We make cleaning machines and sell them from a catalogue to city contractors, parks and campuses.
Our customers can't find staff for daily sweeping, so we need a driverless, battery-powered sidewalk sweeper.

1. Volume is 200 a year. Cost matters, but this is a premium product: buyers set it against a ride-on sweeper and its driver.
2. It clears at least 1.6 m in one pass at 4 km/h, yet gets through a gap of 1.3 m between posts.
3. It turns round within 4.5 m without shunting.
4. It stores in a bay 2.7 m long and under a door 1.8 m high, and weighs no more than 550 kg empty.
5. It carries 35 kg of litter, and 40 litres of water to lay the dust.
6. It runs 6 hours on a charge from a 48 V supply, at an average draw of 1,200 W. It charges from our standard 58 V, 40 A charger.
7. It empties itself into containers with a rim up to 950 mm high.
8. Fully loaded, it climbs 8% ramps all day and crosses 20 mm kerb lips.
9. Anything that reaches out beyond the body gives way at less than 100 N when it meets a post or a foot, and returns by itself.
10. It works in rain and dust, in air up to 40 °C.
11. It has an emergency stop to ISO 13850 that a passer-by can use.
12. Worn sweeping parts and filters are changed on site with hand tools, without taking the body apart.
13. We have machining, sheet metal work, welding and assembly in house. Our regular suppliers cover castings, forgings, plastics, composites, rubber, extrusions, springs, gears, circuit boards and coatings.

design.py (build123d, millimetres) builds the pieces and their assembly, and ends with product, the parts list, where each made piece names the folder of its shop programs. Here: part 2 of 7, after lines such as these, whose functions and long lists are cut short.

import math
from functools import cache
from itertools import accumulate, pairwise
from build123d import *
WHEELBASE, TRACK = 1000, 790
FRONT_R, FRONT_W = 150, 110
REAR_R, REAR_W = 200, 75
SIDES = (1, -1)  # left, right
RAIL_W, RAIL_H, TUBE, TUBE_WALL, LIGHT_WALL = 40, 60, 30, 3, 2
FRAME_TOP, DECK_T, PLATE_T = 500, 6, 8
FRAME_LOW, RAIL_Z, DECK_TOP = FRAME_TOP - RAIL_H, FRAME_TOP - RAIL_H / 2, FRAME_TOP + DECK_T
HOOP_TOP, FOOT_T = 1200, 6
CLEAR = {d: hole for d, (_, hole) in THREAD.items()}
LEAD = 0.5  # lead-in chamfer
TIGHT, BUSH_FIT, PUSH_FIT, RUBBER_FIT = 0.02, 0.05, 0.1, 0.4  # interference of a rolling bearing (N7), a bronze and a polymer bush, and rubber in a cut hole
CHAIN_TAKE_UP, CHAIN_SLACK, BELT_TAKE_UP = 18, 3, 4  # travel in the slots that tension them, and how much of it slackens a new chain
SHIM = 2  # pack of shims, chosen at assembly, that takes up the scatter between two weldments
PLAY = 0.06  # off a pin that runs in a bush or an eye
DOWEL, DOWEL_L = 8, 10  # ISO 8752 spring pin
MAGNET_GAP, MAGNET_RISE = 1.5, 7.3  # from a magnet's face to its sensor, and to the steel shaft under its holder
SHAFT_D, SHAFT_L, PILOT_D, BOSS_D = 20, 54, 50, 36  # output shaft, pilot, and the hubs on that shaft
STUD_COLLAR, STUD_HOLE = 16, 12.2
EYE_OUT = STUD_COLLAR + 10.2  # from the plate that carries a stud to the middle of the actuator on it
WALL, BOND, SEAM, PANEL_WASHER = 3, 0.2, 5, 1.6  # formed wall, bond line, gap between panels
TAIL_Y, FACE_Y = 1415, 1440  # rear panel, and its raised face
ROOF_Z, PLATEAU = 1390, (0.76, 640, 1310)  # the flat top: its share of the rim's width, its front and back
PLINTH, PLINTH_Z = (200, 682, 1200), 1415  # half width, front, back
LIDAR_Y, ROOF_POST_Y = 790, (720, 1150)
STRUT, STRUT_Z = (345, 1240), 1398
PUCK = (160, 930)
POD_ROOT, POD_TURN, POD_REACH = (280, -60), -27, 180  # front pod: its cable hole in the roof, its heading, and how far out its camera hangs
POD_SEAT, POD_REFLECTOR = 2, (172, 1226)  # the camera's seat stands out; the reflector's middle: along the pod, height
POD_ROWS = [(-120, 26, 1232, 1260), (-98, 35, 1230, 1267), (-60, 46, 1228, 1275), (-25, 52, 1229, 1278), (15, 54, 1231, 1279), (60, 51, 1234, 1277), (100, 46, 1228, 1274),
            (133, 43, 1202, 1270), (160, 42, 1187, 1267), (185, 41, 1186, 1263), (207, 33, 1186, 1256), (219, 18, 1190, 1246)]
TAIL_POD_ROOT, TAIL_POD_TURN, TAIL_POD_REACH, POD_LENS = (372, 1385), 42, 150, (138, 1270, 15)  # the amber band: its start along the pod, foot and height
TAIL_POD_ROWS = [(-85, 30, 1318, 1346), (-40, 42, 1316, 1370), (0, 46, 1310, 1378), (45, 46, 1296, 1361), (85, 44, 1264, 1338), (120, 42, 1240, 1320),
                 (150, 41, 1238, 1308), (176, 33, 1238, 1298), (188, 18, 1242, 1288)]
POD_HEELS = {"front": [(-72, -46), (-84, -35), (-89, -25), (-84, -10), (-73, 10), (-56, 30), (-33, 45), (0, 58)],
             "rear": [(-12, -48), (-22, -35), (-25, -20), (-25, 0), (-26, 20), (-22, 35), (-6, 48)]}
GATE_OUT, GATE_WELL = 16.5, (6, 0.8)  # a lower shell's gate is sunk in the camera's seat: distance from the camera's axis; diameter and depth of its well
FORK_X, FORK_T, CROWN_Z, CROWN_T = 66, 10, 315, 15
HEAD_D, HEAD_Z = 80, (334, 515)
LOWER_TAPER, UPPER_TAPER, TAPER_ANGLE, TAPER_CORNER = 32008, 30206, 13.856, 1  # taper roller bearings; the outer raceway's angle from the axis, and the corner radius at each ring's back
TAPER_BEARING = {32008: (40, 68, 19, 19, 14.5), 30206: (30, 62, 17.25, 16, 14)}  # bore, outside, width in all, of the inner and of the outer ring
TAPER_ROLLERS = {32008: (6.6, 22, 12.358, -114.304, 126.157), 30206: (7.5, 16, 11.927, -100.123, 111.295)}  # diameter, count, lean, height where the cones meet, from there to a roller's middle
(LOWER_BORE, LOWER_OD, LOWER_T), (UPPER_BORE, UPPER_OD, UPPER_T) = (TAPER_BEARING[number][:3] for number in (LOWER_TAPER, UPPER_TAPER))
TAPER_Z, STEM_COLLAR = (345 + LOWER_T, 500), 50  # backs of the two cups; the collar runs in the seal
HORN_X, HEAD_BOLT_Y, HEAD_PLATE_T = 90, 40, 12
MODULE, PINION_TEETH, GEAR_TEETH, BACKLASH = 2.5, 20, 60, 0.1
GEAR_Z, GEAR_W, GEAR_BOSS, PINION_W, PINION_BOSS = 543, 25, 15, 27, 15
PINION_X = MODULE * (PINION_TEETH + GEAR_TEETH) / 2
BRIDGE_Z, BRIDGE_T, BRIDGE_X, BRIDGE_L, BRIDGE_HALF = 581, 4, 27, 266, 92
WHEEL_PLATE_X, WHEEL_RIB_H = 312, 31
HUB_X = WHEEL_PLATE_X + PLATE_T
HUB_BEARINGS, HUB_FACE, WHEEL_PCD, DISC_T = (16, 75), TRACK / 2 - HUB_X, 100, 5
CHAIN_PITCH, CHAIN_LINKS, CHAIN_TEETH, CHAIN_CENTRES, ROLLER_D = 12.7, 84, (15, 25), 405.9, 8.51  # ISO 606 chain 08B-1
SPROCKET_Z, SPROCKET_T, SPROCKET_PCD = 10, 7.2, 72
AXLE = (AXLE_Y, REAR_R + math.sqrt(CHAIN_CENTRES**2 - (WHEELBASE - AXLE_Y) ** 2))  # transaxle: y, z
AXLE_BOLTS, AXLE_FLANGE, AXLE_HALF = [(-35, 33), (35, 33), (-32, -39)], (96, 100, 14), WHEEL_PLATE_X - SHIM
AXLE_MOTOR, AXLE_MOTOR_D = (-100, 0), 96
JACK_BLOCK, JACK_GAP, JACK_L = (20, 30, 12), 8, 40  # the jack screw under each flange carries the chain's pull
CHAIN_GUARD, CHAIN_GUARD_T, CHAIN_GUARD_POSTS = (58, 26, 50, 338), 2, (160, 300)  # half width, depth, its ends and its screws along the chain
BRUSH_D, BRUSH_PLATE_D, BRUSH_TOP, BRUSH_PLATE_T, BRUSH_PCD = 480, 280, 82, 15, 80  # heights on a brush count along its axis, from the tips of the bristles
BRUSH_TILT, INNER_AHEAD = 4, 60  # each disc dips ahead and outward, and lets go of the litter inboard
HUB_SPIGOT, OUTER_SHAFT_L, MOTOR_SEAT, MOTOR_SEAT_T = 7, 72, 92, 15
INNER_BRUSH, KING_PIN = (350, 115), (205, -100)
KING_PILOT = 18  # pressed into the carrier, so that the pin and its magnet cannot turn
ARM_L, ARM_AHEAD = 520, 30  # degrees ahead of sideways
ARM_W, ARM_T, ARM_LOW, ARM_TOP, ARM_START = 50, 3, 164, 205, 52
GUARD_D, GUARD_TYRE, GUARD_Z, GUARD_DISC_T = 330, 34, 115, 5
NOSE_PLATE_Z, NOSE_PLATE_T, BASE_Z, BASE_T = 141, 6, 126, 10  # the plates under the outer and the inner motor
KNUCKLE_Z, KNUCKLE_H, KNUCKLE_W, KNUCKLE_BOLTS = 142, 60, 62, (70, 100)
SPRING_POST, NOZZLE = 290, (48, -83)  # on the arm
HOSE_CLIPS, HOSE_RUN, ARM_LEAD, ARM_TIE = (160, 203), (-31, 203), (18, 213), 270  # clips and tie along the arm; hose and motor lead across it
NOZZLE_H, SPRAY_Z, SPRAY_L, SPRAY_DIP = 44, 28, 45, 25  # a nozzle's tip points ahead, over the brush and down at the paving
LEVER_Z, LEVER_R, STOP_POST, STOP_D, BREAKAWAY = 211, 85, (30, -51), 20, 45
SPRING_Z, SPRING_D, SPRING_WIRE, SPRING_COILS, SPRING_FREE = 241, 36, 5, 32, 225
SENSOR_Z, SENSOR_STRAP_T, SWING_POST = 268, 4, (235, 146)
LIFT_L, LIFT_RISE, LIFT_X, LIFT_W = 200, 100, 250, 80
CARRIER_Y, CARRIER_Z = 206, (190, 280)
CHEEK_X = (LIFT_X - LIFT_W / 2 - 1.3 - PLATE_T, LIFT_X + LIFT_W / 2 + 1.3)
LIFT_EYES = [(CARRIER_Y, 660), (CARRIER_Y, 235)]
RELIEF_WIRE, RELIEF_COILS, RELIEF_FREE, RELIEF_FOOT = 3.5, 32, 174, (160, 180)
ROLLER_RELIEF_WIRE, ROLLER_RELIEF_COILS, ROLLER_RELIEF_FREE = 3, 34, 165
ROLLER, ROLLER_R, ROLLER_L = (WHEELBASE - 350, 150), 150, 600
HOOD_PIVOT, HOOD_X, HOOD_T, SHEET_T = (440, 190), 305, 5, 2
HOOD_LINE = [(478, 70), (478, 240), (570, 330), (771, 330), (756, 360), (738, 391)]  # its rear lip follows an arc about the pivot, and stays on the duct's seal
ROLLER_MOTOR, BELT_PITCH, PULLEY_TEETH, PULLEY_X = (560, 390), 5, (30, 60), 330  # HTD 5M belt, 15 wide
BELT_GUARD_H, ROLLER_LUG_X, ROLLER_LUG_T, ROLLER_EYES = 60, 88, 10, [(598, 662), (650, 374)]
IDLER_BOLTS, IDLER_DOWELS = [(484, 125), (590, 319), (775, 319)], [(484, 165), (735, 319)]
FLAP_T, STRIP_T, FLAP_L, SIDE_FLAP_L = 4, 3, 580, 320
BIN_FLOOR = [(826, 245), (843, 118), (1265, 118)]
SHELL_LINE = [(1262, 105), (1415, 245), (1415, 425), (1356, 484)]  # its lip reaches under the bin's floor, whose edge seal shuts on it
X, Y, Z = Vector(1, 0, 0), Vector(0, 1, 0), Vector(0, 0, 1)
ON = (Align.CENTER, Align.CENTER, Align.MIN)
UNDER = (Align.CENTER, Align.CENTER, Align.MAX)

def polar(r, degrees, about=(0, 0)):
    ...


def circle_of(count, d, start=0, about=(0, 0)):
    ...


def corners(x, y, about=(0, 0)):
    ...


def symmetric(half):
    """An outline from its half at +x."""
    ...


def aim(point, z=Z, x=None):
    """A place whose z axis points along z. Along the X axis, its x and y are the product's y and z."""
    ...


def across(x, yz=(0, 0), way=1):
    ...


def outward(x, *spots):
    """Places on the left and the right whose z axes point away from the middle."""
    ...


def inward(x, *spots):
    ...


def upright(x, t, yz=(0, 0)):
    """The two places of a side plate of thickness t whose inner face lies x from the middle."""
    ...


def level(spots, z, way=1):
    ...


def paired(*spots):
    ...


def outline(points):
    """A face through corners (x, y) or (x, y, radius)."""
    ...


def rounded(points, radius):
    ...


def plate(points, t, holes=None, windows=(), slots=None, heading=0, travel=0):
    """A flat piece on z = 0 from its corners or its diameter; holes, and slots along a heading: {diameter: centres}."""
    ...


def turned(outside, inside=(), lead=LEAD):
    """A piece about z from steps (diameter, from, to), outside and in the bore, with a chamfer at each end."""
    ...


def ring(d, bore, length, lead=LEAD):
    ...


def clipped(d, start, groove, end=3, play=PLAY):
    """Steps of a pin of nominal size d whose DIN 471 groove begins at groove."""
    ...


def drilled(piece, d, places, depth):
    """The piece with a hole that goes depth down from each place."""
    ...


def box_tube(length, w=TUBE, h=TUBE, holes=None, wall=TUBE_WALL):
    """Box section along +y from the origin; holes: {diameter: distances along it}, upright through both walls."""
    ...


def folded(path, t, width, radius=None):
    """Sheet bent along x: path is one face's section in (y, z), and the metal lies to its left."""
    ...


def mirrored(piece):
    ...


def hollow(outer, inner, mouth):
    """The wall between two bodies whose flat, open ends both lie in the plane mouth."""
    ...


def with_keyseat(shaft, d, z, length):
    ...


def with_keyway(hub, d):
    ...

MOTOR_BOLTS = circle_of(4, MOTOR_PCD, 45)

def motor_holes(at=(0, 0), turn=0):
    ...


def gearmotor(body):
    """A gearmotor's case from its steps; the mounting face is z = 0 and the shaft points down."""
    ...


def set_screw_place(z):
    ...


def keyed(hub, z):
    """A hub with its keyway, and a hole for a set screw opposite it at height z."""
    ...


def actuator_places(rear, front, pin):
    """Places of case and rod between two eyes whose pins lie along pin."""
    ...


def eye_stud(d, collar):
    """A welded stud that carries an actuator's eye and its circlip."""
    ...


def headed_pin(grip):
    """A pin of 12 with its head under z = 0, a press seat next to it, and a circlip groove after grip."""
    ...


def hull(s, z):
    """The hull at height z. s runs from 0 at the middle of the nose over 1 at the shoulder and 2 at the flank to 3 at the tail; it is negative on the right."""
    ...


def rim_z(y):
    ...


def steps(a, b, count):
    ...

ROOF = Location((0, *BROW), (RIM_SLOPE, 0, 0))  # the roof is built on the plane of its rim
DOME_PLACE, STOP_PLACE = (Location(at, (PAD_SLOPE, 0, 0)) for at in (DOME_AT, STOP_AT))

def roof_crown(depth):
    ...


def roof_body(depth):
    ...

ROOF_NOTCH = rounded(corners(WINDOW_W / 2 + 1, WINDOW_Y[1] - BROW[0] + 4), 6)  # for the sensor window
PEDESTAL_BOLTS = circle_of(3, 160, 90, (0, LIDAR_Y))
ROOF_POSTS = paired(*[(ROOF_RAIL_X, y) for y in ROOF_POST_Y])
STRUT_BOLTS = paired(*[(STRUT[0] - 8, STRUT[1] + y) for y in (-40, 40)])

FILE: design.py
@cache
def make_roof():
    holes = {CLEAR[6]: [*PEDESTAL_BOLTS, *ROOF_POSTS, *STRUT_BOLTS], 24: [(0, LIDAR_Y), *paired(POD_ROOT, TAIL_POD_ROOT)], 12: paired(PUCK, (STRUT[0] - 8, STRUT[1]))}
    with BuildPart() as roof:
        add(ROOF.inverse() * hollow(roof_body(0), roof_body(WALL), Plane(ROOF)))
        add(Pos(0, 0, -1) * plate(ROOF_NOTCH, 80), mode=Mode.SUBTRACT)
        add([ROOF.inverse() * at * Solid.make_cylinder(d / 2, 180) for d, spots in holes.items() for at in level(spots, PLINTH_Z - 175)], mode=Mode.SUBTRACT)
        with Locations(ROOF.inverse() * DOME_PLACE, ROOF.inverse() * STOP_PLACE):
            Cylinder(22.5 / 2, 20, mode=Mode.SUBTRACT)  # IEC 60947-5-1 panel hole
    return roof.part


def pod_body(rows, depth):
    """A wing along x through rounded sections, depth under its surface."""
    sections = []
    for k, (x, half, low, top) in enumerate(rows):
        before, after = rows[max(k - 1, 0)], rows[min(k + 1, len(rows) - 1)]
        side, under, over = (depth * math.hypot(1, (b - a) / (after[0] - before[0])) for a, b in zip(before[1:], after[1:]))
        low, top = low + under, top - over
        points = [Vector(x - depth * (k == len(rows) - 1), *(size * math.copysign(round(abs(c), 6) ** 0.62, c) for size, c in zip((half - side, (top - low) / 2), polar(1, a)))) + Z * (low + top) / 2
                  for a in (q + b for q in (270, 0, 90, 180) for b in (0, 20, 45, 70))]
        sections.append(Wire([Edge.make_spline(points, periodic=True, parameters=list(range(17)))]))
    with BuildPart() as wing:
        add(Solid.make_loft(sections))
        for draft in (3, -3):  # the tip
            split(bisect_by=Plane((rows[-1][0] - depth - 0.5, 0, sum(rows[-1][2:]) / 2), z_dir=X.rotate(Axis.Y, draft)), keep=Keep.BOTTOM)
    return wing.part


def pod_underside(rows):
    """The room under a pod's parting face, which runs through its widest line."""
    line = [(x, (low + top) / 2) for x, _, low, top in rows]
    line = [(line[0][0] - 45, line[0][1]), *line, (line[-1][0] + 45, line[-1][1])]
    with BuildPart() as under:
        with BuildSketch(Plane.XZ):
            with BuildLine():
                Spline(*line)
                Polyline(line[-1], (400, line[-1][1]), (400, HOOP_TOP - 100), (-300, HOOP_TOP - 100), (-300, line[0][1]), line[0])
            make_face()
        extrude(amount=260, both=True)
    return under.part


def pod_heel(line):
    """The room inboard of a pod's land."""
    with BuildPart() as heel:
        with BuildSketch(Plane.XY.offset(HOOP_TOP)):
            with BuildLine():
                Spline(*line)
                Polyline(line[-1], (line[-1][0], 70), (-150, 70), (-150, -70), (line[0][0], -70), line[0])
            make_face()
        extrude(amount=ROOF_Z - HOOP_TOP, dir=Z)
    return heel.part


PODS = {"front": (POD_ROOT, POD_TURN, POD_REACH, POD_ROWS), "rear": (TAIL_POD_ROOT, TAIL_POD_TURN, TAIL_POD_REACH, TAIL_POD_ROWS)}


@cache
def pod_rooms(end):
    """Of a left pod: its outside with the camera's flat seat and the gate's well, its hollow, the camera's hole, the room under its parting face, and what it sits against."""
    root, turn, reach, rows = PODS[end]
    at, seat, x = Location((*root, 0), turn), Pos(reach, 0, rows[-2][2] - POD_SEAT), hull(3, rim_z(TAIL_Y)).X
    pillar = Solid.make_loft([Pos(0, 0, rim_z(TAIL_Y) + 10 - 10 * k) * outline([(250, 1280), (x + k, 1280), (x + k, FACE_Y - 8 + k, 55 + k), (250, FACE_Y + 10 + k)]).wire() for k in (0, 12)])
    wing = pod_body(rows, 0)
    wing = wing.split(Plane.XY.offset(round(wing.bounding_box().max.Z - 0.2, 1)), Keep.BOTTOM)  # a land for the sprue
    well = seat * Pos(-GATE_OUT, 0) * Cone(GATE_WELL[0] / 2, GATE_WELL[0] / 2 - LEAD, GATE_WELL[1], align=ON)
    return (at * (wing - pod_heel(POD_HEELS[end]) + seat * Cone(22, 24, 11, align=ON) - well), at * (pod_body(rows, WALL) + seat * Pos(0, 0, WALL) * Cone(19.5, 21.5, 11, align=ON)),
            at * seat * Cylinder(11, 20, align=ON), at * pod_underside(rows), [roof_crown(-BOND / 2), *[pillar] * (end == "rear")])


def pod_half(end, mode):
    outside, inside, hole, under, body = pod_rooms(end)
    with BuildPart() as half:
        add(outside)
        add(under, mode=mode)
        for room in (*body, inside, hole):
            add(room, mode=Mode.SUBTRACT)
    return half.part


@cache
def make_left_front_pod():
    return pod_half("front", Mode.SUBTRACT)


@cache
def make_right_front_pod():
    return mirrored(make_left_front_pod())


@cache
def make_left_front_pod_base():
    return pod_half("front", Mode.INTERSECT)


@cache
def make_right_front_pod_base():
    return mirrored(make_left_front_pod_base())


@cache
def make_left_rear_pod():
    return pod_half("rear", Mode.SUBTRACT)


@cache
def make_right_rear_pod():
    return mirrored(make_left_rear_pod())


@cache
def make_left_rear_pod_base():
    return pod_half("rear", Mode.INTERSECT)


@cache
def make_right_rear_pod_base():
    return mirrored(make_left_rear_pod_base())


# ---------------------------------------------------------------- steering
FRONT_AXLE = (0, FRONT_R)
HEAD_BOLTS = corners(HORN_X, HEAD_BOLT_Y)
BRIDGE_BOLTS = [(x, s * (BRIDGE_HALF + 22)) for s in SIDES for x in (-55, 40, 135)]  # their tips clear the horns
BRIDGE_DOWELS = [(-10, -BRIDGE_HALF - 22), (88, BRIDGE_HALF + 22)]  # drilled through both once the mesh is set
ENCODER_BOLTS = circle_of(2, 26, 90)


def tyre(r, w, bead, blocks):
    with BuildPart() as rubber:
        with BuildSketch(Plane.XZ):
            add(outline([(bead, 8 - w / 2), (bead + 14, -w / 2), (r, -w / 2, 14), (r, w / 2, 14), (bead + 14, w / 2), (bead, w / 2 - 8)]))
            with Locations((r, -w / 7), (r, w / 7)):
                Rectangle(10, 5, mode=Mode.SUBTRACT)
        revolve(axis=Axis.Z)
        with PolarLocations(r, blocks, 180 / blocks):
            with Locations((0, 0, -0.39 * w), (0, 0, 0.39 * w)):
                Box(8, 5, w / 2, mode=Mode.SUBTRACT)  # shoulder blocks
    return rubber.part


@cache
def make_front_tyre():
    return tyre(FRONT_R, FRONT_W, 95, 24)


@cache
def make_front_rim():
    w = FRONT_W / 2
    return turned([(62, -w, -40), (190, -40, 40), (62, 40, w)], [(47 - TIGHT, -w, 14 - w), (41, 14 - w, w - 14), (47 - TIGHT, w - 14, w)])


@cache
def make_front_axle():
    end = FORK_X + FORK_T - 1
    return turned([(16, -end - 26, -end - 3.5), (13, -end - 3.5, -end), (20, -end, end), (13, end, end + 3.5), (16, end + 3.5, end + 26)], lead=1.2)


@cache
def make_front_sleeve():
    return ring(27, 20.2, FRONT_W - 28)


@cache
def make_front_spacer():
    return ring(27, 20.2, FORK_X - FRONT_W / 2)


@cache
def make_fork_leg():
    return plate(symmetric([(26, -28, 20), (48, CROWN_Z - FRONT_R)]), FORK_T, {20.3: [(0, 0)]})


@cache
def make_fork_crown():
    return plate(rounded(corners(FORK_X + FORK_T + 8, 55), 10), CROWN_T, {30.3: [(0, 0)]})


STEM_KEY = (25, GEAR_Z + (GEAR_W - GEAR_BOSS) / 2 - CROWN_Z, 36)  # seat's diameter, middle, length


@cache
def make_fork_stem():
    """Thicker in its lower bearing than in the upper one, as a kerb bends it most there; it tapers from there to the upper seat."""
    low, high, gear = TAPER_Z[0] - CROWN_Z, TAPER_Z[1] - CROWN_Z, GEAR_Z - CROWN_Z
    stem = turned([(30, 0, CROWN_T), (STEM_COLLAR, CROWN_T, low - LOWER_T), (LOWER_BORE + TIGHT, low - LOWER_T, low + 2), (UPPER_BORE + TIGHT, high - 35, high + 13),
                   (27.6, high + 13, high + 16), (30, high + 16, gear - GEAR_BOSS), *clipped(25, gear - GEAR_BOSS, gear + GEAR_W, 3, 0.02)])
    return drilled(with_keyseat(stem, *STEM_KEY), 6.1, [Pos(0, 0, BRIDGE_Z - MAGNET_GAP - MAGNET_RISE - CROWN_Z)], 3)


@cache
def make_magnet():
    """Magnetised across its diameter."""
    return plate(6, 3)


@cache
def make_magnet_holder():
    """Keeps the magnet clear of the steel shaft; its face is z = 0."""
    return drilled(turned([(6, -MAGNET_RISE - 2.5, -MAGNET_RISE), (10, -MAGNET_RISE, 0)], lead=0.3), 6.1, [Pos()], 3)


@cache
def make_head_tube():
    length, low, high = (z - HEAD_Z[0] for z in (HEAD_Z[1], *TAPER_Z))
    return turned([(HEAD_D, 0, length)], [(LOWER_OD - 2 * TIGHT, 0, low), (62, low, high - 8), (55, high - 8, high), (UPPER_OD - 2 * TIGHT, high, length)])


@cache
def make_head_plate():
    return plate(rounded(corners(HORN_X + RAIL_W / 2, HEAD_BOLT_Y + 15), 15), HEAD_PLATE_T, {HEAD_D + 0.2: [(0, 0)], CLEAR[10]: HEAD_BOLTS})


def revolved(points):
    with BuildPart() as piece:
        with BuildSketch(Plane.XZ):
            add(outline(points))
        revolve(axis=Axis.Z)
    return piece.part


LOWER_PLACE, UPPER_PLACE = aim((0, 0, TAPER_Z[0]), -Z), Pos(0, 0, TAPER_Z[1])


def make_taper_outer_ring(number):
    (_, outside, _, _, width), apex = TAPER_BEARING[number], TAPER_ROLLERS[number][3]
    slope = math.tan(math.radians(TAPER_ANGLE))
    with BuildPart() as ring:
        Cylinder(outside / 2, width, align=ON)
        fillet(ring.edges().filter_by(GeomType.CIRCLE).sort_by(Axis.Z)[0], TAPER_CORNER)
        Cone(0.04 - apex * slope, 0.04 + (width - apex) * slope, width, align=ON, mode=Mode.SUBTRACT)
    return ring.part


def make_taper_inner_ring(number):
    (bore, outside, back, width, _), (roller, count, lean, apex, middle) = TAPER_BEARING[number], TAPER_ROLLERS[number]
    half = math.radians(TAPER_ANGLE - lean)  # the roller's own taper
    slope = math.tan(math.radians(lean) - half)
    long = 0.68 * width
    low, high = back - 0.87 * width, back - 0.19 * width  # the raceway lies between two ribs
    r_low, r_high = (low - apex) * slope + 0.05, (high - apex) * slope + 0.05
    cage = (bore + outside) / 4 + 0.2 * roller
    flare = 0.41 * width * math.tan(math.radians(lean))
    with BuildPart() as ring:
        with Locations((0, 0, (low + high) / 2)):
            Cone(cage - flare, cage + flare, 0.82 * width)
            Cone(cage - flare - 0.12 * roller, cage + flare - 0.12 * roller, 0.82 * width, mode=Mode.SUBTRACT)
        with Locations(*[Rot(0, 0, 360 * k / count) * Pos(0, 0, apex) * Rot(0, lean, 0) * Pos(0, 0, middle) for k in range(count)]):
            Cone((middle - long / 2) * math.tan(half), (middle + long / 2) * math.tan(half), long)
        with BuildSketch(Plane.XZ):
            Polygon((bore / 2, back - width), (r_low + 0.12 * roller, back - width), (r_low + 0.12 * roller, low), (r_low, low), (r_high, high),
                    (r_high + 0.35 * roller, high), (r_high + 0.35 * roller, back), (bore / 2, back), align=None)
        revolve(axis=Axis.Z)
        fillet(ring.edges().filter_by(GeomType.CIRCLE).group_by(Axis.Z)[-1].sort_by(SortBy.RADIUS)[0], TAPER_CORNER)
    return ring.part


@cache
def make_stem_nut():
    with BuildPart() as nut:
        add(ring(45, 30, 7))
        with PolarLocations(22.5, 4):
            Box(4, 5, 20, mode=Mode.SUBTRACT)
    return nut.part


def gear_face(teeth):
    """Involute teeth of 20 degrees; the first lies on the x axis."""
    pitch = MODULE * teeth / 2
    base, root, tip = pitch * math.cos(math.radians(20)), pitch - 1.25 * MODULE, pitch + MODULE

    def half(r):
        involute = [math.tan(a) - a for a in (math.acos(base / pitch), math.acos(min(base / r, 1)))]
        return math.degrees((math.pi * MODULE / 2 - BACKLASH) / 2 / pitch + involute[0] - involute[1])
    radii = steps(max(base, root), tip, 5)
    edges = []
    for k in range(teeth):
        a, step = 360 * k / teeth, 360 / teeth
        for way in (-1, 1):
            edges.append(Edge.make_spline([Vector(polar(r, a + way * half(r))) for r in radii]))
            if root < base:
                edges.append(Edge.make_line(polar(root, a + way * half(base)), polar(base, a + way * half(base))))
        edges.append(Edge.make_three_point_arc(*(polar(tip, a + way * half(tip)) for way in (-1, 0, 1))))
        edges.append(Edge.make_three_point_arc(*(polar(root, b) for b in (a + half(root), a + step / 2, a + step - half(root)))))
    return Face(Wire(edges))


def gear_blank(teeth, width, bore, boss=0, over=0):
    return turned([*[(1.8 * bore, -boss, 0)] * bool(boss), (MODULE * (teeth + 2) + over, 0, width)], [(bore, -boss, width)], 0.3)


@cache
def make_steering_gear():
    with BuildPart() as gear:
        extrude(gear_face(GEAR_TEETH), GEAR_W, Z)
        Cylinder(0.9 * STEM_KEY[0], GEAR_BOSS, align=UNDER)
        add(gear_blank(GEAR_TEETH, GEAR_W, STEM_KEY[0], GEAR_BOSS, 2), mode=Mode.INTERSECT)
    return with_keyway(gear.part, STEM_KEY[0])


@cache
def make_steering_pinion():
    with BuildPart() as pinion:
        extrude(gear_face(PINION_TEETH), PINION_W, Z)
        Cylinder(BOSS_D / 2, PINION_BOSS, align=UNDER)
        add(gear_blank(PINION_TEETH, PINION_W, SHAFT_D, PINION_BOSS, 2), mode=Mode.INTERSECT)
    return keyed(pinion.part, -7)


PINION = Location((PINION_X, 0, GEAR_Z - 1), 180 + 180 / PINION_TEETH)


def hat(half, height, foot):
    """The underside of a hat section."""
    return [(-half - foot, 0), (-half, 0), (-half, height), (half, height), (half, 0), (half + foot, 0)]


def pierced(piece, holes, top=500):
    """The piece with upright through holes: {diameter: centres}."""
    for d, centres in holes.items():
        piece = drilled(piece, d, level(centres, top), 2 * top)
    return piece


@cache
def make_steering_bridge():
    bridge = Pos(BRIDGE_X, 0, 0) * folded(hat(BRIDGE_HALF - BRIDGE_T, BRIDGE_Z - BRIDGE_T - DECK_TOP, 40), BRIDGE_T, BRIDGE_L)
    return pierced(pierced(bridge, motor_holes((PINION_X, 0))), {15: [(0, 0)], 4: ENCODER_BOLTS, CLEAR[6]: BRIDGE_BOLTS, DOWEL: BRIDGE_DOWELS})


@cache
def make_bridge_end():
    """Keeps fingers from the gears; the hole passes the key for the pinion's set screw."""
    half, key = BRIDGE_HALF - BRIDGE_T, (PINION * set_screw_place(-7) * Pos(0, 0, 40)).position
    return plate(symmetric([(half, 1), (half, BRIDGE_Z - BRIDGE_T - DECK_TOP, BRIDGE_T + 0.5)]), SHEET_T, {11: [(key.Y, key.Z - DECK_TOP)]})


@cache
def make_steering_servo():
    with BuildPart() as servo:
        add(gearmotor([(80, 16, 95)]))
        with BuildSketch(Plane.XY.offset(95)):
            RectangleRounded(60, 60, 8)
        extrude(amount=135)
    return servo.part


@cache
def make_angle_sensor():
    return pierced(turned([(40, 0, 16)], lead=2), {CLEAR[4]: ENCODER_BOLTS})


# ---------------------------------------------------------------- traction
REAR_AXLE = (WHEELBASE, REAR_R)
HUBS = outward(HUB_X, REAR_AXLE)
CHAIN_TURN = math.degrees(math.atan2(REAR_R - AXLE[1], WHEELBASE - AXLE[0]))
CHAIN_R = [CHAIN_PITCH / 2 / math.sin(math.pi / n) for n in CHAIN_TEETH]
WHEEL_BOLTS, SPROCKET_BOLTS = circle_of(4, WHEEL_PCD), circle_of(4, SPROCKET_PCD, 45)


def chain_pins():
    """The chain's pins round the small sprocket at the origin and the large one on the x axis."""
    (r1, r2), (n1, n2) = CHAIN_R, CHAIN_TEETH
    a = math.degrees(math.asin((r2 - r1) / CHAIN_CENTRES))
    run, wrap, far = CHAIN_CENTRES * math.cos(math.radians(a)) / CHAIN_PITCH, n2 * (0.5 + a / 180), (CHAIN_CENTRES, 0)
    return [polar(s * CHAIN_PITCH, a, polar(r1, 90 + a)) if s < run
            else polar(r2, 90 + a - (s - run) * 360 / n2, far) if s < run + wrap
            else polar((s - run - wrap) * CHAIN_PITCH, 180 - a, polar(r2, -90 - a, far)) if s < 2 * run + wrap
            else polar(r1, -90 - a - (s - 2 * run - wrap) * 360 / n1) for s in range(CHAIN_LINKS)]


def meshed(x, centre, pin):
    """Places, left and right, of a sprocket that has a gap at that pin of the chain."""
    turn = CHAIN_TURN + math.degrees(math.atan2(pin[1], pin[0]))
    return [across(s * x, centre, s) * Rot(0, 0, s * turn) for s in SIDES]


def on_each(places, *local):
    return [at * here for at in places for here in local]


FAR_PIN = max(chain_pins())
DRIVE_SPROCKETS = meshed(HUB_X + SPROCKET_Z, AXLE, chain_pins()[0])
WHEELS = meshed(HUB_X, REAR_AXLE, (FAR_PIN[0] - CHAIN_CENTRES, FAR_PIN[1]))


@cache
def make_chain():
    pins = chain_pins()
    with BuildPart() as chain:
        for z in (-8, 4):
            add(Pos(0, 0, z) * loop(*CHAIN_R, CHAIN_CENTRES, -5.5, 5.5, 4))  # link plates as two bands
        with Locations(*pins):
            Cylinder(ROLLER_D / 2, 8)
    return chain.part


def loop(r1, r2, centres, inside, outside, width):
    """A closed band round two wheels on the x axis, between two offsets from their radii."""
    a, far = 90 + math.degrees(math.asin((r2 - r1) / centres)), (centres, 0)
    with BuildPart() as band:
        for grow, mode in ((outside, Mode.ADD), (inside, Mode.SUBTRACT)):
            with BuildSketch():
                with BuildLine():
                    near = ThreePointArc(*(polar(r1 + grow, b) for b in (a, 180, -a)))
                    other = ThreePointArc(*(polar(r2 + grow, b, far) for b in (-a, 0, a)))
                    Line(near @ 1, other @ 0)
                    Line(other @ 1, near @ 0)
                make_face()
            extrude(amount=width, mode=mode)
    return band.part


def sprocket(k, bore):
    with BuildPart() as wheel:
        with BuildSketch():
            Circle(CHAIN_R[k] + 2.2)
            Circle(bore / 2, mode=Mode.SUBTRACT)
            with PolarLocations(CHAIN_R[k] + 0.7, CHAIN_TEETH[k]):
                Circle(ROLLER_D / 2 + 0.9, mode=Mode.SUBTRACT)
        extrude(amount=SPROCKET_T)
    return wheel.part


@cache
def make_drive_sprocket():
    with BuildPart() as wheel:
        add(sprocket(0, SHAFT_D))
        add(ring(BOSS_D, SHAFT_D, 28))
    return keyed(wheel.part, 20)


@cache
def make_wheel_sprocket():
    return pierced(sprocket(1, 60), {CLEAR[6]: SPROCKET_BOLTS})


@cache
def make_transaxle():
    """Two drives in one case: each wheel has its own motor, gear and brake."""
    w, high, t = AXLE_FLANGE
    with BuildPart() as case:
        Cylinder(25, 2 * AXLE_HALF)
        with BuildSketch():
            with Locations((AXLE_MOTOR[0] / 2, 0)):
                SlotCenterToCenter(-AXLE_MOTOR[0], 120)
        extrude(amount=60, both=True)  # gears
        for s in SIDES:
            add(aim((*AXLE_MOTOR, 0), Z * s) * turned([(AXLE_MOTOR_D, 58, 210), (90, 210, 262), (70, 262, 285)], lead=2))  # motor, brake, encoder
            with BuildSketch(Plane(aim((0, 0, s * AXLE_HALF), Z * -s))):
                RectangleRounded(w, high, 10)
                with Locations(*[(x, -s * y) for x, y in AXLE_BOLTS]):
                    Circle(4, mode=Mode.SUBTRACT)
            extrude(amount=t)
            add(aim((0, 0, s * WHEEL_PLATE_X), Z * -s) * turned([(SHAFT_D + 0.1, 0, 9.95), (30.1, 9.95, 20.05)], lead=0), mode=Mode.SUBTRACT)
    return case.part


@cache
def make_axle_shim():
    """Slotted, so that it slides in past the shaft."""
    x, y = AXLE_FLANGE[0] / 2, AXLE_FLANGE[1] / 2 - 1
    return plate([(-x, -y, 8), (x, -y, 8), (x, -12), (-12, -12, 11), (-12, 12, 11), (x, 12), (x, y, 8), (-x, y, 8)], SHIM, {CLEAR[8]: AXLE_BOLTS})


JACKS = level(paired((WHEEL_PLATE_X - JACK_BLOCK[0] / 2, AXLE[0])), AXLE[1] - AXLE_FLANGE[1] / 2, -1)
CHAIN_RUNS = [aim((s * HUB_X, *AXLE), X * s, Y.rotate(Axis.X, CHAIN_TURN)) for s in SIDES]
CHAIN_POSTS = [(along, 0) for along in CHAIN_GUARD_POSTS]


@cache
def make_jack_block():
    return plate(corners(JACK_BLOCK[0] / 2, JACK_BLOCK[1] / 2), JACK_BLOCK[2], {8: [(0, 0)]})


@cache
def make_standoff():
    return drilled(turned([(5, -7, 0), (10, 0, CHAIN_GUARD[1])]), 5, [Pos(0, 0, CHAIN_GUARD[1])], 10)


@cache
def make_chain_guard():
    """Keeps the tyre's spray off the chain; grit falls out at its open foot."""
    half, depth, start, end = CHAIN_GUARD
    channel = folded([(-half, 1), (-half, depth), (half, depth), (half, 1)], CHAIN_GUARD_T, end - start)
    return pierced(Pos((start + end) / 2, 0) * channel, {CLEAR[5]: CHAIN_POSTS})


HUB_END = HUB_BEARINGS[1] + 15


@cache
def make_stub_axle():
    return turned([(35, -PLATE_T, 0), (45, 0, 6), (32, 6, HUB_BEARINGS[0]), (25, HUB_BEARINGS[0], HUB_END - 1), (13, HUB_END - 1, HUB_END + 2.5), (16, HUB_END + 2.5, HUB_END + 29)], lead=1.2)


@cache
def make_wheel_hub():
    seat, flange = SPROCKET_Z + SPROCKET_T, HUB_FACE - 14
    hub = turned([(59.9, SPROCKET_Z, seat), (84, seat, flange), (124, flange, HUB_FACE), (64.9, HUB_FACE, HUB_END)],
                 [(52 - TIGHT, SPROCKET_Z, HUB_BEARINGS[0] + 15), (46, HUB_BEARINGS[0] + 15, HUB_BEARINGS[1]), (52 - TIGHT, HUB_BEARINGS[1], HUB_END)])
    return drilled(pierced(hub, {12: WHEEL_BOLTS}), 6, level(SPROCKET_BOLTS, seat, -1), 16)

@cache
def make_hub_sleeve():
    return ring(32, 25.2, HUB_BEARINGS[1] - HUB_BEARINGS[0] - 15)


@cache
def make_hub_washer():
    return ring(33, 16.5, 6)


@cache
def make_rear_tyre():
    return tyre(REAR_R, REAR_W, 135, 32)


@cache
def make_rear_rim():
    half = REAR_W / 2 - 8
    rim = revolved([(32.5, 0), (131, 0), (131, -half), (135, -half), (135, half), (131, half), (131, DISC_T), (32.5, DISC_T)])
    return pierced(rim, {CLEAR[12]: WHEEL_BOLTS})


# ---------------------------------------------------------------- brush lift
CARRIER_PINS = [(CARRIER_Y, z) for z in CARRIER_Z]
CHEEK_OUT, RIB_START = CHEEK_X[1] + PLATE_T, (KING_PIN[1] + 52, BASE_Z + BASE_T)
LIFT_GRIP = CHEEK_OUT - CHEEK_X[0] + 0.3
INNER_NOZZLE = (INNER_BRUSH[0] + 20, INNER_BRUSH[1] - 90)


def cheeks(yz):
    return [upright(x, PLATE_T, yz)[k] for k in (0, 1) for x in CHEEK_X]


def relative(points, origin):
    return [(p[0] - origin[0], p[1] - origin[1], *p[2:]) for p in points]


@cache
def make_lift_link():
    return drilled(Pos(0, -18, 0) * box_tube(LIFT_L + 36, LIFT_W, 40), 14, [across(LIFT_W / 2, (y, 0)) for y in (0, LIFT_L)], LIFT_W)


@cache
def make_lift_pin():
    return headed_pin(LIFT_GRIP)


@cache
def make_carrier_base():
    (kx, ky), (bx, by) = KING_PIN, INNER_BRUSH
    edge = [(kx - 28, ky - 30, 20), (kx + 40, ky - 30, 20), (bx + 40, by - 110, 20), (bx + 68, by - 40, 40), (bx + 68, by + 68, 60), (CHEEK_OUT + 8, by + 68, 10), (CHEEK_OUT + 8, CARRIER_Y + 34, 6),
            (CHEEK_X[0] - 8, CARRIER_Y + 34, 6), (CHEEK_X[0] - 8, 0), (kx - 28, ky + 30)]
    seat = [(*polar(v, 90 - INNER_AHEAD, polar(u - 1, -INNER_AHEAD, INNER_BRUSH)), 30) for u, v in corners(MOTOR_SEAT / 2 + 1, MOTOR_SEAT / 2 + 0.1)]
    return plate(edge, BASE_T, {KING_PILOT: [KING_PIN], STUD_HOLE: [SWING_POST], 10: [INNER_NOZZLE], 66: [(LIFT_X + 4, 8), (LIFT_X + 4, 86)]}, [seat])


@cache
def make_motor_seat():
    """Welded into the carrier's window at the brush's tilt."""
    return plate(rounded(corners(MOTOR_SEAT / 2, MOTOR_SEAT / 2), 30), MOTOR_SEAT_T, motor_holes())


@cache
def make_carrier_rib():
    length = CARRIER_Y - KING_PIN[1] - 80
    return plate([(0, 0), (length, 0), (length, 70), (0, 30, 8)], PLATE_T, {STUD_HOLE: relative([RELIEF_FOOT], RIB_START)})


@cache
def make_carrier_cheek():
    foot = (CARRIER_Y, BASE_Z + BASE_T)
    return plate(symmetric([(28, 0), (28, CARRIER_Z[1] + 20 - foot[1], 18)]), PLATE_T, {12: relative(CARRIER_PINS, foot), STUD_HOLE: relative(LIFT_EYES[1:], foot)})


LIFT_STUDS = outward(CHEEK_OUT, *LIFT_EYES)
LIFT_ACTUATORS = [actuator_places(*[(s * (CHEEK_OUT + EYE_OUT), *eye) for eye in LIFT_EYES], X) for s in SIDES]


# ---------------------------------------------------------------- outer arms
ARMS = [Location((s * KING_PIN[0], KING_PIN[1], 0), -90 + s * (90 - ARM_AHEAD)) for s in SIDES]
BASE_TOP, LEVER_TOP, MOTOR_Z = BASE_Z + BASE_T, LEVER_Z + PLATE_T, NOSE_PLATE_Z + NOSE_PLATE_T
LEVER_EYE, END_POST = polar(LEVER_R, 45), polar(-STOP_POST[1], BREAKAWAY + 90, polar(STOP_POST[0], BREAKAWAY))
KING_BEARINGS = (KNUCKLE_Z, KNUCKLE_Z + KNUCKLE_H - 18)
HUB_TOP, KING_THREAD_END = LEVER_TOP + 22, -BASE_T - 2.5


def on_arms(u, v, z, way=1):
    """A place on both arms: u along the arm, v toward its rear."""
    return [arm * aim((u, s * v, z), Z * way) for s, arm in zip(SIDES, ARMS)]


def arm_plates(u, z, t):
    """A plate on both arms, turned over on the right one."""
    return [on_arms(u, 0, z)[0], on_arms(u, 0, z + t, -1)[1]]


@cache
def make_king_pin():
    top = SENSOR_Z - MAGNET_GAP - MAGNET_RISE - BASE_TOP
    groove = HUB_TOP + 0.2 - BASE_TOP
    pin = turned([(16, -BASE_T - 22, KING_THREAD_END), (13, KING_THREAD_END, 1 - BASE_T), (KING_PILOT + 3 * TIGHT, 1 - BASE_T, 0),
                  (28, 0, KNUCKLE_Z - BASE_TOP), *clipped(20, KNUCKLE_Z - BASE_TOP, groove, top - groove - 1.2, 0)], lead=1.2)
    return drilled(pin, 6.1, [Pos(0, 0, top)], 3)


@cache
def make_king_sleeve():
    return ring(27, 20.2, KING_BEARINGS[1] - KING_BEARINGS[0] - 14)


@cache
def make_king_spacer():
    return ring(27, 20.2, LEVER_Z - 1 - KING_BEARINGS[1] - 14)


KNUCKLE_BACK, ARM_BOLT_Z, STRAP_BOLT_Z, CLIP_REACH, CLIP_T = -38, 178, (160, 185), 14, 3
KNUCKLE_SEAT, KNUCKLE_SEAT_DEPTH, KNUCKLE_BORE = 47 - TIGHT, KNUCKLE_H - 4, 41  # two bearings 6204


@cache
def make_knuckle():
    half, tongue = KNUCKLE_W / 2, ARM_W / 2 - ARM_T
    side = [(KNUCKLE_BACK, half, 20), (ARM_START - 10, half, 4), (ARM_START - 10, tongue), (KNUCKLE_BOLTS[1] + 15, tongue, 4)]
    side[1:3] = [(STOP_POST[0] + 8, half, 6), (ARM_START - 5, tongue, 9)]
    with BuildPart() as knuckle:
        add(plate([*side, *((u, -v, r) for u, v, r in side[::-1])], KNUCKLE_H, {KNUCKLE_BORE: [(0, 0)]}))
        Cylinder(KNUCKLE_SEAT / 2, KNUCKLE_SEAT_DEPTH, align=ON, mode=Mode.SUBTRACT)
        Cone(KNUCKLE_SEAT / 2 + LEAD, KNUCKLE_SEAT / 2, LEAD, align=ON, mode=Mode.SUBTRACT)
    knuckle = drilled(knuckle.part, 8, [aim((u, tongue, ARM_BOLT_Z - KNUCKLE_Z), Y) for u in KNUCKLE_BOLTS], 2 * tongue)
    return drilled(knuckle, 5, [aim((KNUCKLE_BACK, 0, z - KNUCKLE_Z), -X) for z in STRAP_BOLT_Z], 11)


@cache
def make_arm():
    half, length, high = ARM_W / 2 - ARM_T, ARM_L - 45 - ARM_START, ARM_TOP - ARM_LOW
    channel = Pos(ARM_START + length / 2, 0, 0) * folded([(-half, 0), (-half, high), (half, high), (half, 0)], ARM_T, length)
    channel = drilled(channel, 6, [aim((u, ARM_W, HOSE_RUN[1] - CLIP_REACH - ARM_LOW), Y) for u in HOSE_CLIPS], 2 * ARM_W)
    return pierced(drilled(channel, CLEAR[8], [aim((u, ARM_W, ARM_BOLT_Z - ARM_LOW), Y) for u in KNUCKLE_BOLTS], 2 * ARM_W), {STUD_HOLE: [(SPRING_POST, 0)]})


ARM_CLIPS = [arm * aim((u, -s * ARM_W / 2, HOSE_RUN[1] - CLIP_REACH), Y * -s, Z) for s, arm in zip(SIDES, ARMS) for u in HOSE_CLIPS]


@cache
def make_hose_clip():
    with BuildPart() as clip:
        add(plate([(-7, -6, 5), (CLIP_REACH, -6), (CLIP_REACH, 6), (-7, 6, 5)], CLIP_T, {CLEAR[6]: [(0, 0)]}))
        with Locations(aim((CLIP_REACH, 0, -HOSE_RUN[0] - ARM_W / 2), Y)):
            Cylinder(5.7, 12)
            Cylinder(4.1, 12, mode=Mode.SUBTRACT)
    return clip.part


@cache
def make_arm_tie():
    """Round the arm, its hose and the motor's lead."""
    half, (hv, hz), (lv, lz) = ARM_W / 2, HOSE_RUN, ARM_LEAD
    bundle = outline([(-half, ARM_LOW), (half, ARM_LOW), (half, lz + 4.5, 6), (lv - 3, lz + 4.5), (hv - 4.8, hz + 4.8, 4), (hv - 4.8, hz - 3)])
    with BuildPart() as tie:
        with BuildSketch():
            offset(bundle, 1.4)
            add(bundle, mode=Mode.SUBTRACT)
        extrude(amount=3.8, both=True)
    return tie.part


@cache
def make_arm_plate():
    """Its tongue is welded between the arm's flanges at the brush's tilt."""
    (u, v), tongue = NOZZLE, ARM_W / 2 - ARM_T
    edge = [(-150, -tongue, 4), (-42, -tongue), (-42, -48, 10), (u - 22, v - 8, 10), (u + 18, v - 22, 12), (50, 48, 40), (-42, 48, 20), (-42, tongue), (-150, tongue, 4)]
    return plate(edge, NOSE_PLATE_T, {**motor_holes(), 10: [NOZZLE]})


def necked(z, foot_d):
    """Steps of a post with two collars that keep the spring's hook at z."""
    foot, low, high = z - SPRING_D / 2 - 1, z - SPRING_WIRE / 2 - 0.3, z + SPRING_WIRE / 2 + 0.3
    return [(foot_d, 0, foot), (12, foot, low - 2), (18, low - 2, low), (12, low, high), (18, high, high + 2), (12, high + 2, z + SPRING_D / 2 + 1)]


@cache
def make_spring_post():
    return turned([(12, -ARM_T, 0), *necked(SPRING_Z - ARM_TOP - ARM_T, 30)])


@cache
def make_swing_lever():
    (eu, ev), (su, sv) = LEVER_EYE, STOP_POST
    edge = [(-24, -14, 14), (su - 6, sv - 24, 12), (su + 19, sv - 13, 12), (eu + 20, ev + 10, 14), (eu - 6, ev + 20, 14), (END_POST[0] - 21, END_POST[1] + 19, 18)]
    return plate(edge, PLATE_T, {30.2: [(0, 0)], STUD_HOLE: [LEVER_EYE], STOP_D + 0.2: [STOP_POST, END_POST]})


@cache
def make_lever_hub():
    return turned([(30, -PLATE_T - 1, 0), (38, 0, HUB_TOP - LEVER_TOP)], [(23, -PLATE_T - 1, HUB_TOP - LEVER_TOP)])


@cache
def make_stop_post():
    """Through the lever: the arm's stop below it, the spring's anchor above."""
    return turned([(STOP_D, -40, 0), *necked(SPRING_Z - LEVER_TOP, STOP_D + 6)])


@cache
def make_end_post():
    return turned([(STOP_D, -40, 0), (STOP_D + 6, 0, 3)])


SPRING_ENDS = [[at.position for at in pair] for pair in zip(on_arms(*STOP_POST, SPRING_Z), on_arms(SPRING_POST, 0, SPRING_Z))]
HOOK_SEAT = 6 + SPRING_WIRE / 2
SPRING_FITTED = math.dist(STOP_POST, (SPRING_POST, 0)) + 2 * HOOK_SEAT
SPRINGS = [aim(a - (b - a).normalized() * HOOK_SEAT, (b - a).normalized(), Z.cross(b - a).normalized()) for a, b in SPRING_ENDS]


def hooked_coil(wire, length, seat):
    """The room of a spring's coils and hooks; a post passes through each hook."""
    coil = ring(SPRING_D, SPRING_D - 2 * wire, length, 0)
    return drilled(coil, 12 + PLAY, [aim((0, SPRING_D, z), Y) for z in (seat, length - seat)], 2 * SPRING_D)


@cache
def make_breakaway_spring():
    return hooked_coil(SPRING_WIRE, SPRING_FITTED, HOOK_SEAT)


@cache
def make_swing_post():
    return eye_stud(28, LEVER_TOP + STUD_COLLAR - BASE_TOP)


LEVER_STUDS = on_arms(*LEVER_EYE, LEVER_TOP)
SWING_ACTUATORS = [actuator_places((s * SWING_POST[0], SWING_POST[1], LEVER_TOP + EYE_OUT), stud.position + Z * EYE_OUT, Z * -s) for s, stud in zip(SIDES, LEVER_STUDS)]


@cache
def make_sensor_strap():
    """Holds the arm's angle sensor over the magnet in the king pin; the arm runs along its y."""
    low = STRAP_BOLT_Z[0] - 10
    strap = folded([(KNUCKLE_BACK, low - SENSOR_Z), (KNUCKLE_BACK, -SENSOR_STRAP_T), (21, -SENSOR_STRAP_T)], SENSOR_STRAP_T, 22)
    return pierced(drilled(strap, CLEAR[5], [aim((0, KNUCKLE_BACK, z - SENSOR_Z), Y) for z in STRAP_BOLT_Z], SENSOR_STRAP_T), {12: [(0, 0)], 4: ENCODER_BOLTS})


ARM_SENSORS = on_each(ARMS, Location((0, 0, SENSOR_Z), -90))


# ---------------------------------------------------------------- disc brushes and guard wheels
def tilted(place, motor_z):
    """The axis of a brush that dips along the place's x until its bristles touch the floor; its motor stands over the place."""
    tilt = math.radians(BRUSH_TILT)
    return place * Pos(0, 0, BRUSH_D / 2 * math.sin(tilt) + motor_z * math.cos(tilt)) * Rot(0, BRUSH_TILT, 0) * Pos(0, 0, -motor_z)


INNER_MOTOR_Z = BRUSH_TOP - HUB_SPIGOT + SHAFT_L
INNER_AXES = [tilted(Location((s * INNER_BRUSH[0], INNER_BRUSH[1], 0), -90 + s * (90 - INNER_AHEAD)), INNER_MOTOR_Z) for s in SIDES]
OUTER_AXES = [tilted(at, MOTOR_Z) for at in on_arms(ARM_L, 0, 0)]
DISC_AXES = [at for pair in zip(INNER_AXES, OUTER_AXES) for at in pair]  # left inner, left outer, right inner, right outer
DISC_MOTORS = [at * here for at, here in zip(DISC_AXES, (Location((0, 0, INNER_MOTOR_Z), 180), Pos(0, 0, MOTOR_Z)) * 2)]
BRUSH_BOLTS = circle_of(3, BRUSH_PCD)
GUARD_HUB_BOLTS, GUARD_RIM_BOLTS = circle_of(3, 100), circle_of(4, GUARD_D - 2 * GUARD_TYRE - 16, 45)


@cache
def make_disc_motor():
    with BuildPart() as motor:
        add(gearmotor([(76, 16, 70), (62, 70, 132)]))
        add(aim((0, 0, 85), -X) * turned([(58, 10, 50)], lead=3))  # terminal box
    return motor.part


@cache
def make_disc_motor_cap():
    return revolved([(0, 0), (42, 0), (42, 38, 7), (0, 38)])


@cache
def make_brush_hub():
    hub = turned([(39.8, -HUB_SPIGOT, 0), (100, 0, 12), (BOSS_D, 12, 33)], [(SHAFT_D, -HUB_SPIGOT, 33)])
    return keyed(pierced(hub, {8: BRUSH_BOLTS}), 20)


@cache
def make_brush_plate():
    return plate(BRUSH_PLATE_D, BRUSH_PLATE_T, {40: [(0, 0)], CLEAR[8]: BRUSH_BOLTS})


@cache
def make_bristles():
    """The tufts as one fluted skirt"""
    high, top, tufts = BRUSH_TOP - BRUSH_PLATE_T, BRUSH_PLATE_D / 2, 72
    with BuildPart() as skirt:
        for z, r in ((0, BRUSH_D / 2), (high, top)):
            with BuildSketch(Plane.XY.offset(z)):
                Polygon(*[polar(r * (1 - 0.025 * (k % 2)), 180 * k / tufts) for k in range(2 * tufts)], align=None)
        loft(ruled=True)
        Cone(BRUSH_D / 2 - 45, top - 34, high, align=ON, mode=Mode.SUBTRACT)
    return skirt.part


@cache
def make_guard_carrier():
    seat = NOSE_PLATE_Z - GUARD_Z
    return pierced(turned([(86, 0, 7), (56, 7, seat - 12), *clipped(50, seat - 12, seat, 3, -TIGHT / 2)], [(40, 0, seat + 5)]), {CLEAR[6]: MOTOR_BOLTS})


@cache
def make_guard_hub():
    return pierced(turned([(116, -8, 0), (84, 0, 14)], [(72 - TIGHT, -8, 12), (66, 12, 14)]), {5: GUARD_HUB_BOLTS})


GUARD_DISC_D = GUARD_D - GUARD_TYRE - 16


@cache
def make_guard_disc():
    with BuildPart() as disc:
        add(plate(GUARD_DISC_D, GUARD_DISC_T, {84.3: [(0, 0)], CLEAR[5]: [*GUARD_HUB_BOLTS, *GUARD_RIM_BOLTS]}))
        with BuildSketch():
            for k in range(3):  # three windows leave three spokes
                SlotArc(Edge.make_three_point_arc(*(polar(86, 120 * k + a) for a in (26, 60, 94))), 42)
        extrude(amount=GUARD_DISC_T, both=True, mode=Mode.SUBTRACT)
    return disc.part


@cache
def make_guard_tyre():
    """A round rubber rim whose inner flange lies on the disc, on z = 0."""
    r, bead, seat = GUARD_D / 2, GUARD_D / 2 - GUARD_TYRE, GUARD_DISC_D / 2 + 0.2
    rim = revolved([(bead - 16, 0), (seat, 0), (seat + 0.5, -12, 2), (r, -12, 11), (r, 12, 11), (bead + 6, 12, 8), (bead, 5), (bead - 16, 5)])
    return pierced(rim, {8: GUARD_RIM_BOLTS})


@cache
def make_nozzle():
    """An elbow on a blind stud; the tip sprays along x."""
    tip = aim((0, 0, SPRAY_Z), X.rotate(Axis.Y, SPRAY_DIP), Y)
    with BuildPart() as nozzle:
        add(turned([(10, -BASE_T - 2, 0), (12, 0, NOZZLE_H)]))
        with BuildSketch():
            RegularPolygon(8.5, 6, major_radius=False)
        extrude(amount=12)
        with Locations(tip):
            Cylinder(4, SPRAY_L, align=ON)
            Cylinder(1, SPRAY_L, align=ON, mode=Mode.SUBTRACT)
        add(turned([(4, SPRAY_Z - 4, NOZZLE_H - 10), (8, NOZZLE_H - 10, NOZZLE_H)], lead=0), mode=Mode.SUBTRACT)
    return nozzle.part


NOZZLES = [at for s, outer in zip(SIDES, OUTER_AXES)
           for at in (Location((s * INNER_NOZZLE[0], INNER_NOZZLE[1], BASE_TOP), -90), outer * Location((NOZZLE[0], s * NOZZLE[1], MOTOR_Z), s * (ARM_AHEAD - 90)))]


# ---------------------------------------------------------------- roller
HOOD_OUT = HOOD_X + HOOD_T
HOUSING_BOLTS = circle_of(3, 78)
BEARING_X = (HOOD_X, HOOD_OUT)  # inner faces of the drive side and the idler plate
HOUSINGS = [across(s * x, ROLLER, s) for s, x in zip(SIDES, BEARING_X)]
ROLLER_STUDS = [across(ROLLER_LUG_X + ROLLER_LUG_T, eye) for eye in ROLLER_EYES]
ROLLER_ACTUATOR = actuator_places(*[(ROLLER_LUG_X + ROLLER_LUG_T + EYE_OUT, *eye) for eye in ROLLER_EYES], X)
SIDE_FLAP = (640, 78)


def flap_holes(length):
    return [(k * (length / 2 - 30), 0) for k in (-1, 0, 1)]


HOOD_FRONT, HOOD_BACK, HOOD_LOW = 470, 798, 60
BEARING_HOLES = {56.2: [ROLLER], 5: [*circle_of(3, 78, 0, ROLLER), *((SIDE_FLAP[0] + y, SIDE_FLAP[1]) for y, _ in flap_holes(SIDE_FLAP_L))]}


def hood_plate(edge, holes, slots=None):
    holes, slots = ({d: relative(spots, ROLLER) for d, spots in table.items()} for table in (holes, slots or {}))
    return plate(relative(edge, ROLLER), HOOD_T, holes, slots=slots, heading=BELT_HEADING, travel=BELT_TAKE_UP)


def hood_side(foot, ear, holes, slots=None):
    py, pz = HOOD_PIVOT
    edge = [(py - 20, pz - 18, 12), (HOOD_FRONT, pz - 40), (HOOD_FRONT, HOOD_LOW, 5), *foot, (HOOD_BACK, 338, 20), *ear, (HOOD_FRONT, 244), (HOOD_FRONT, pz + 35), (py - 20, pz + 18, 12)]
    return hood_plate(edge, {16: [HOOD_PIVOT], **holes}, slots)


BELT_HEADING = math.degrees(math.atan2(ROLLER_MOTOR[1] - ROLLER[1], ROLLER_MOTOR[0] - ROLLER[0]))
BELT_POSTS = [tuple(a + (b - a) * t for a, b in zip(ROLLER, ROLLER_MOTOR)) for t in (0.3, 0.6)]


def belt_guard_body(depth, foot):
    with BuildPart() as body:
        for z in (foot, BELT_GUARD_H + WALL - depth):
            with BuildSketch(Plane.XY.offset(z)):
                ends = [(57.5 - depth - z / 19, ROLLER), (47.5 - depth - z / 19, ROLLER_MOTOR)]
                flare = math.degrees(math.acos(10 / math.dist(ROLLER, ROLLER_MOTOR)))
                low, high = (relative([polar(r, BELT_HEADING + a, at) for a in angles], ROLLER) for (r, at), angles in zip(ends, ((flare, 180, -flare), (-flare, 0, flare))))
                with BuildLine():
                    ThreePointArc(*low)
                    Line(low[2], high[0])
                    ThreePointArc(*high)
                    Line(high[2], low[0])
                make_face()
        loft()
        fillet(body.edges().group_by(Axis.Z)[-1], 14 - depth)
    return body.part


@cache
def make_belt_guard():
    with BuildPart() as guard:
        add(belt_guard_body(0, 0.5))
        add(belt_guard_body(WALL, -8), mode=Mode.SUBTRACT)
    return pierced(guard.part, {CLEAR[5]: relative(BELT_POSTS, ROLLER)})


@cache
def make_hood_drive_side():
    y, z = ROLLER_MOTOR
    ear = [(y + 48, 338), (y + 48, z + 48, 44), (y - 48, z + 48, 44), (y - 48, 285)]
    return hood_side([(HOOD_BACK, HOOD_LOW, 5)], ear, BEARING_HOLES | {5: BEARING_HOLES[5] + BELT_POSTS}, motor_holes(ROLLER_MOTOR, BELT_HEADING))


@cache
def make_hood_idler_side():
    """An arch, through which the roller brush slides off its shaft."""
    r = ROLLER_R + 4
    front, top = ROLLER[0] - r, ROLLER[1] + r
    return hood_side([(front, HOOD_LOW, 5), (front, top, r), (HOOD_BACK, top, 5)], [(566, 338)], {6: IDLER_BOLTS, DOWEL: IDLER_DOWELS})


@cache
def make_idler_plate():
    """Shuts the arch and carries the loose bearing."""
    edge = [(HOOD_FRONT, HOOD_LOW, 5), (HOOD_BACK, HOOD_LOW, 5), (HOOD_BACK, 332, 14), (562, 332, 10), (HOOD_FRONT, 240, 10)]
    return hood_plate(edge, BEARING_HOLES | {CLEAR[6]: IDLER_BOLTS, DOWEL + 0.3: IDLER_DOWELS})


BIN_SLOPE = (Vector(0, *BIN_FLOOR[0]) - Vector(0, *BIN_FLOOR[1])).normalized()
FLAPS = [aim((0, HOOD_LINE[0][0] - SHEET_T, 143), -Y), aim(Vector(0, *BIN_FLOOR[1]) + BIN_SLOPE * 25, X.cross(BIN_SLOPE)),
         aim((0, *polar(20, -45, SHELL_LINE[-1])), (Y + Z).normalized())]  # on the hood's front, on the bin's, and on top of the hopper's shell
SIDE_FLAPS = [aim((s * (x + HOOD_T), *SIDE_FLAP), X * s, Y * s) for s, x in zip(SIDES, BEARING_X)]


def wall(line, width, origin, holes=()):
    """A folded wall across the machine, with holes for M5 at the places given."""
    return drilled(folded(relative(line, origin), SHEET_T, width), CLEAR[5], [Pos(0, *origin).inverse() * at * Pos(0, 0, 1) for at in holes], SHEET_T + 2)


@cache
def make_hood():
    return wall(HOOD_LINE, 2 * HOOD_X, ROLLER, on_each(FLAPS[:1], *level(flap_holes(FLAP_L), 0)))


def lug(reach, d, half=24, tip=15, t=PLATE_T):
    """A lug whose hole lies at the origin and whose welded foot lies reach below it."""
    return plate(symmetric([(half, -reach), (tip, tip, tip - 2)]), t, {d: [(0, 0)]})


@cache
def make_hood_lug():
    return lug(ROLLER_EYES[1][1] - HOOD_LINE[2][1] - SHEET_T, STUD_HOLE, 40, t=ROLLER_LUG_T)


RELIEF_SPAN, RELIEF_SEAT, ROLLER_RELIEF_SEAT = math.dist(*ROLLER_EYES), 6 + RELIEF_WIRE / 2, 6 + ROLLER_RELIEF_WIRE / 2
RELIEF_HEAD, RELIEF_FITTED = (RELIEF_FOOT[0], RELIEF_FOOT[1] + RELIEF_SPAN), RELIEF_SPAN + 2 * RELIEF_SEAT
ROLLER_RELIEF_FITTED = RELIEF_SPAN + 2 * ROLLER_RELIEF_SEAT
RELIEF_POSTS = [*inward(CHEEK_X[0], RELIEF_HEAD, RELIEF_FOOT), *(across(ROLLER_LUG_X, eye, -1) for eye in ROLLER_EYES)]  # upper and lower: left, right, roller
RELIEF_HOOKS = [at.position for at in on_each(RELIEF_POSTS, Pos(0, 0, SPRING_Z - ARM_TOP - ARM_T))]
RELIEFS = [aim(a, (b - a).normalized(), X.cross(b - a).normalized()) * Pos(0, 0, -seat)
           for a, b, seat in zip(RELIEF_HOOKS[::2], RELIEF_HOOKS[1::2], (RELIEF_SEAT, RELIEF_SEAT, ROLLER_RELIEF_SEAT))]
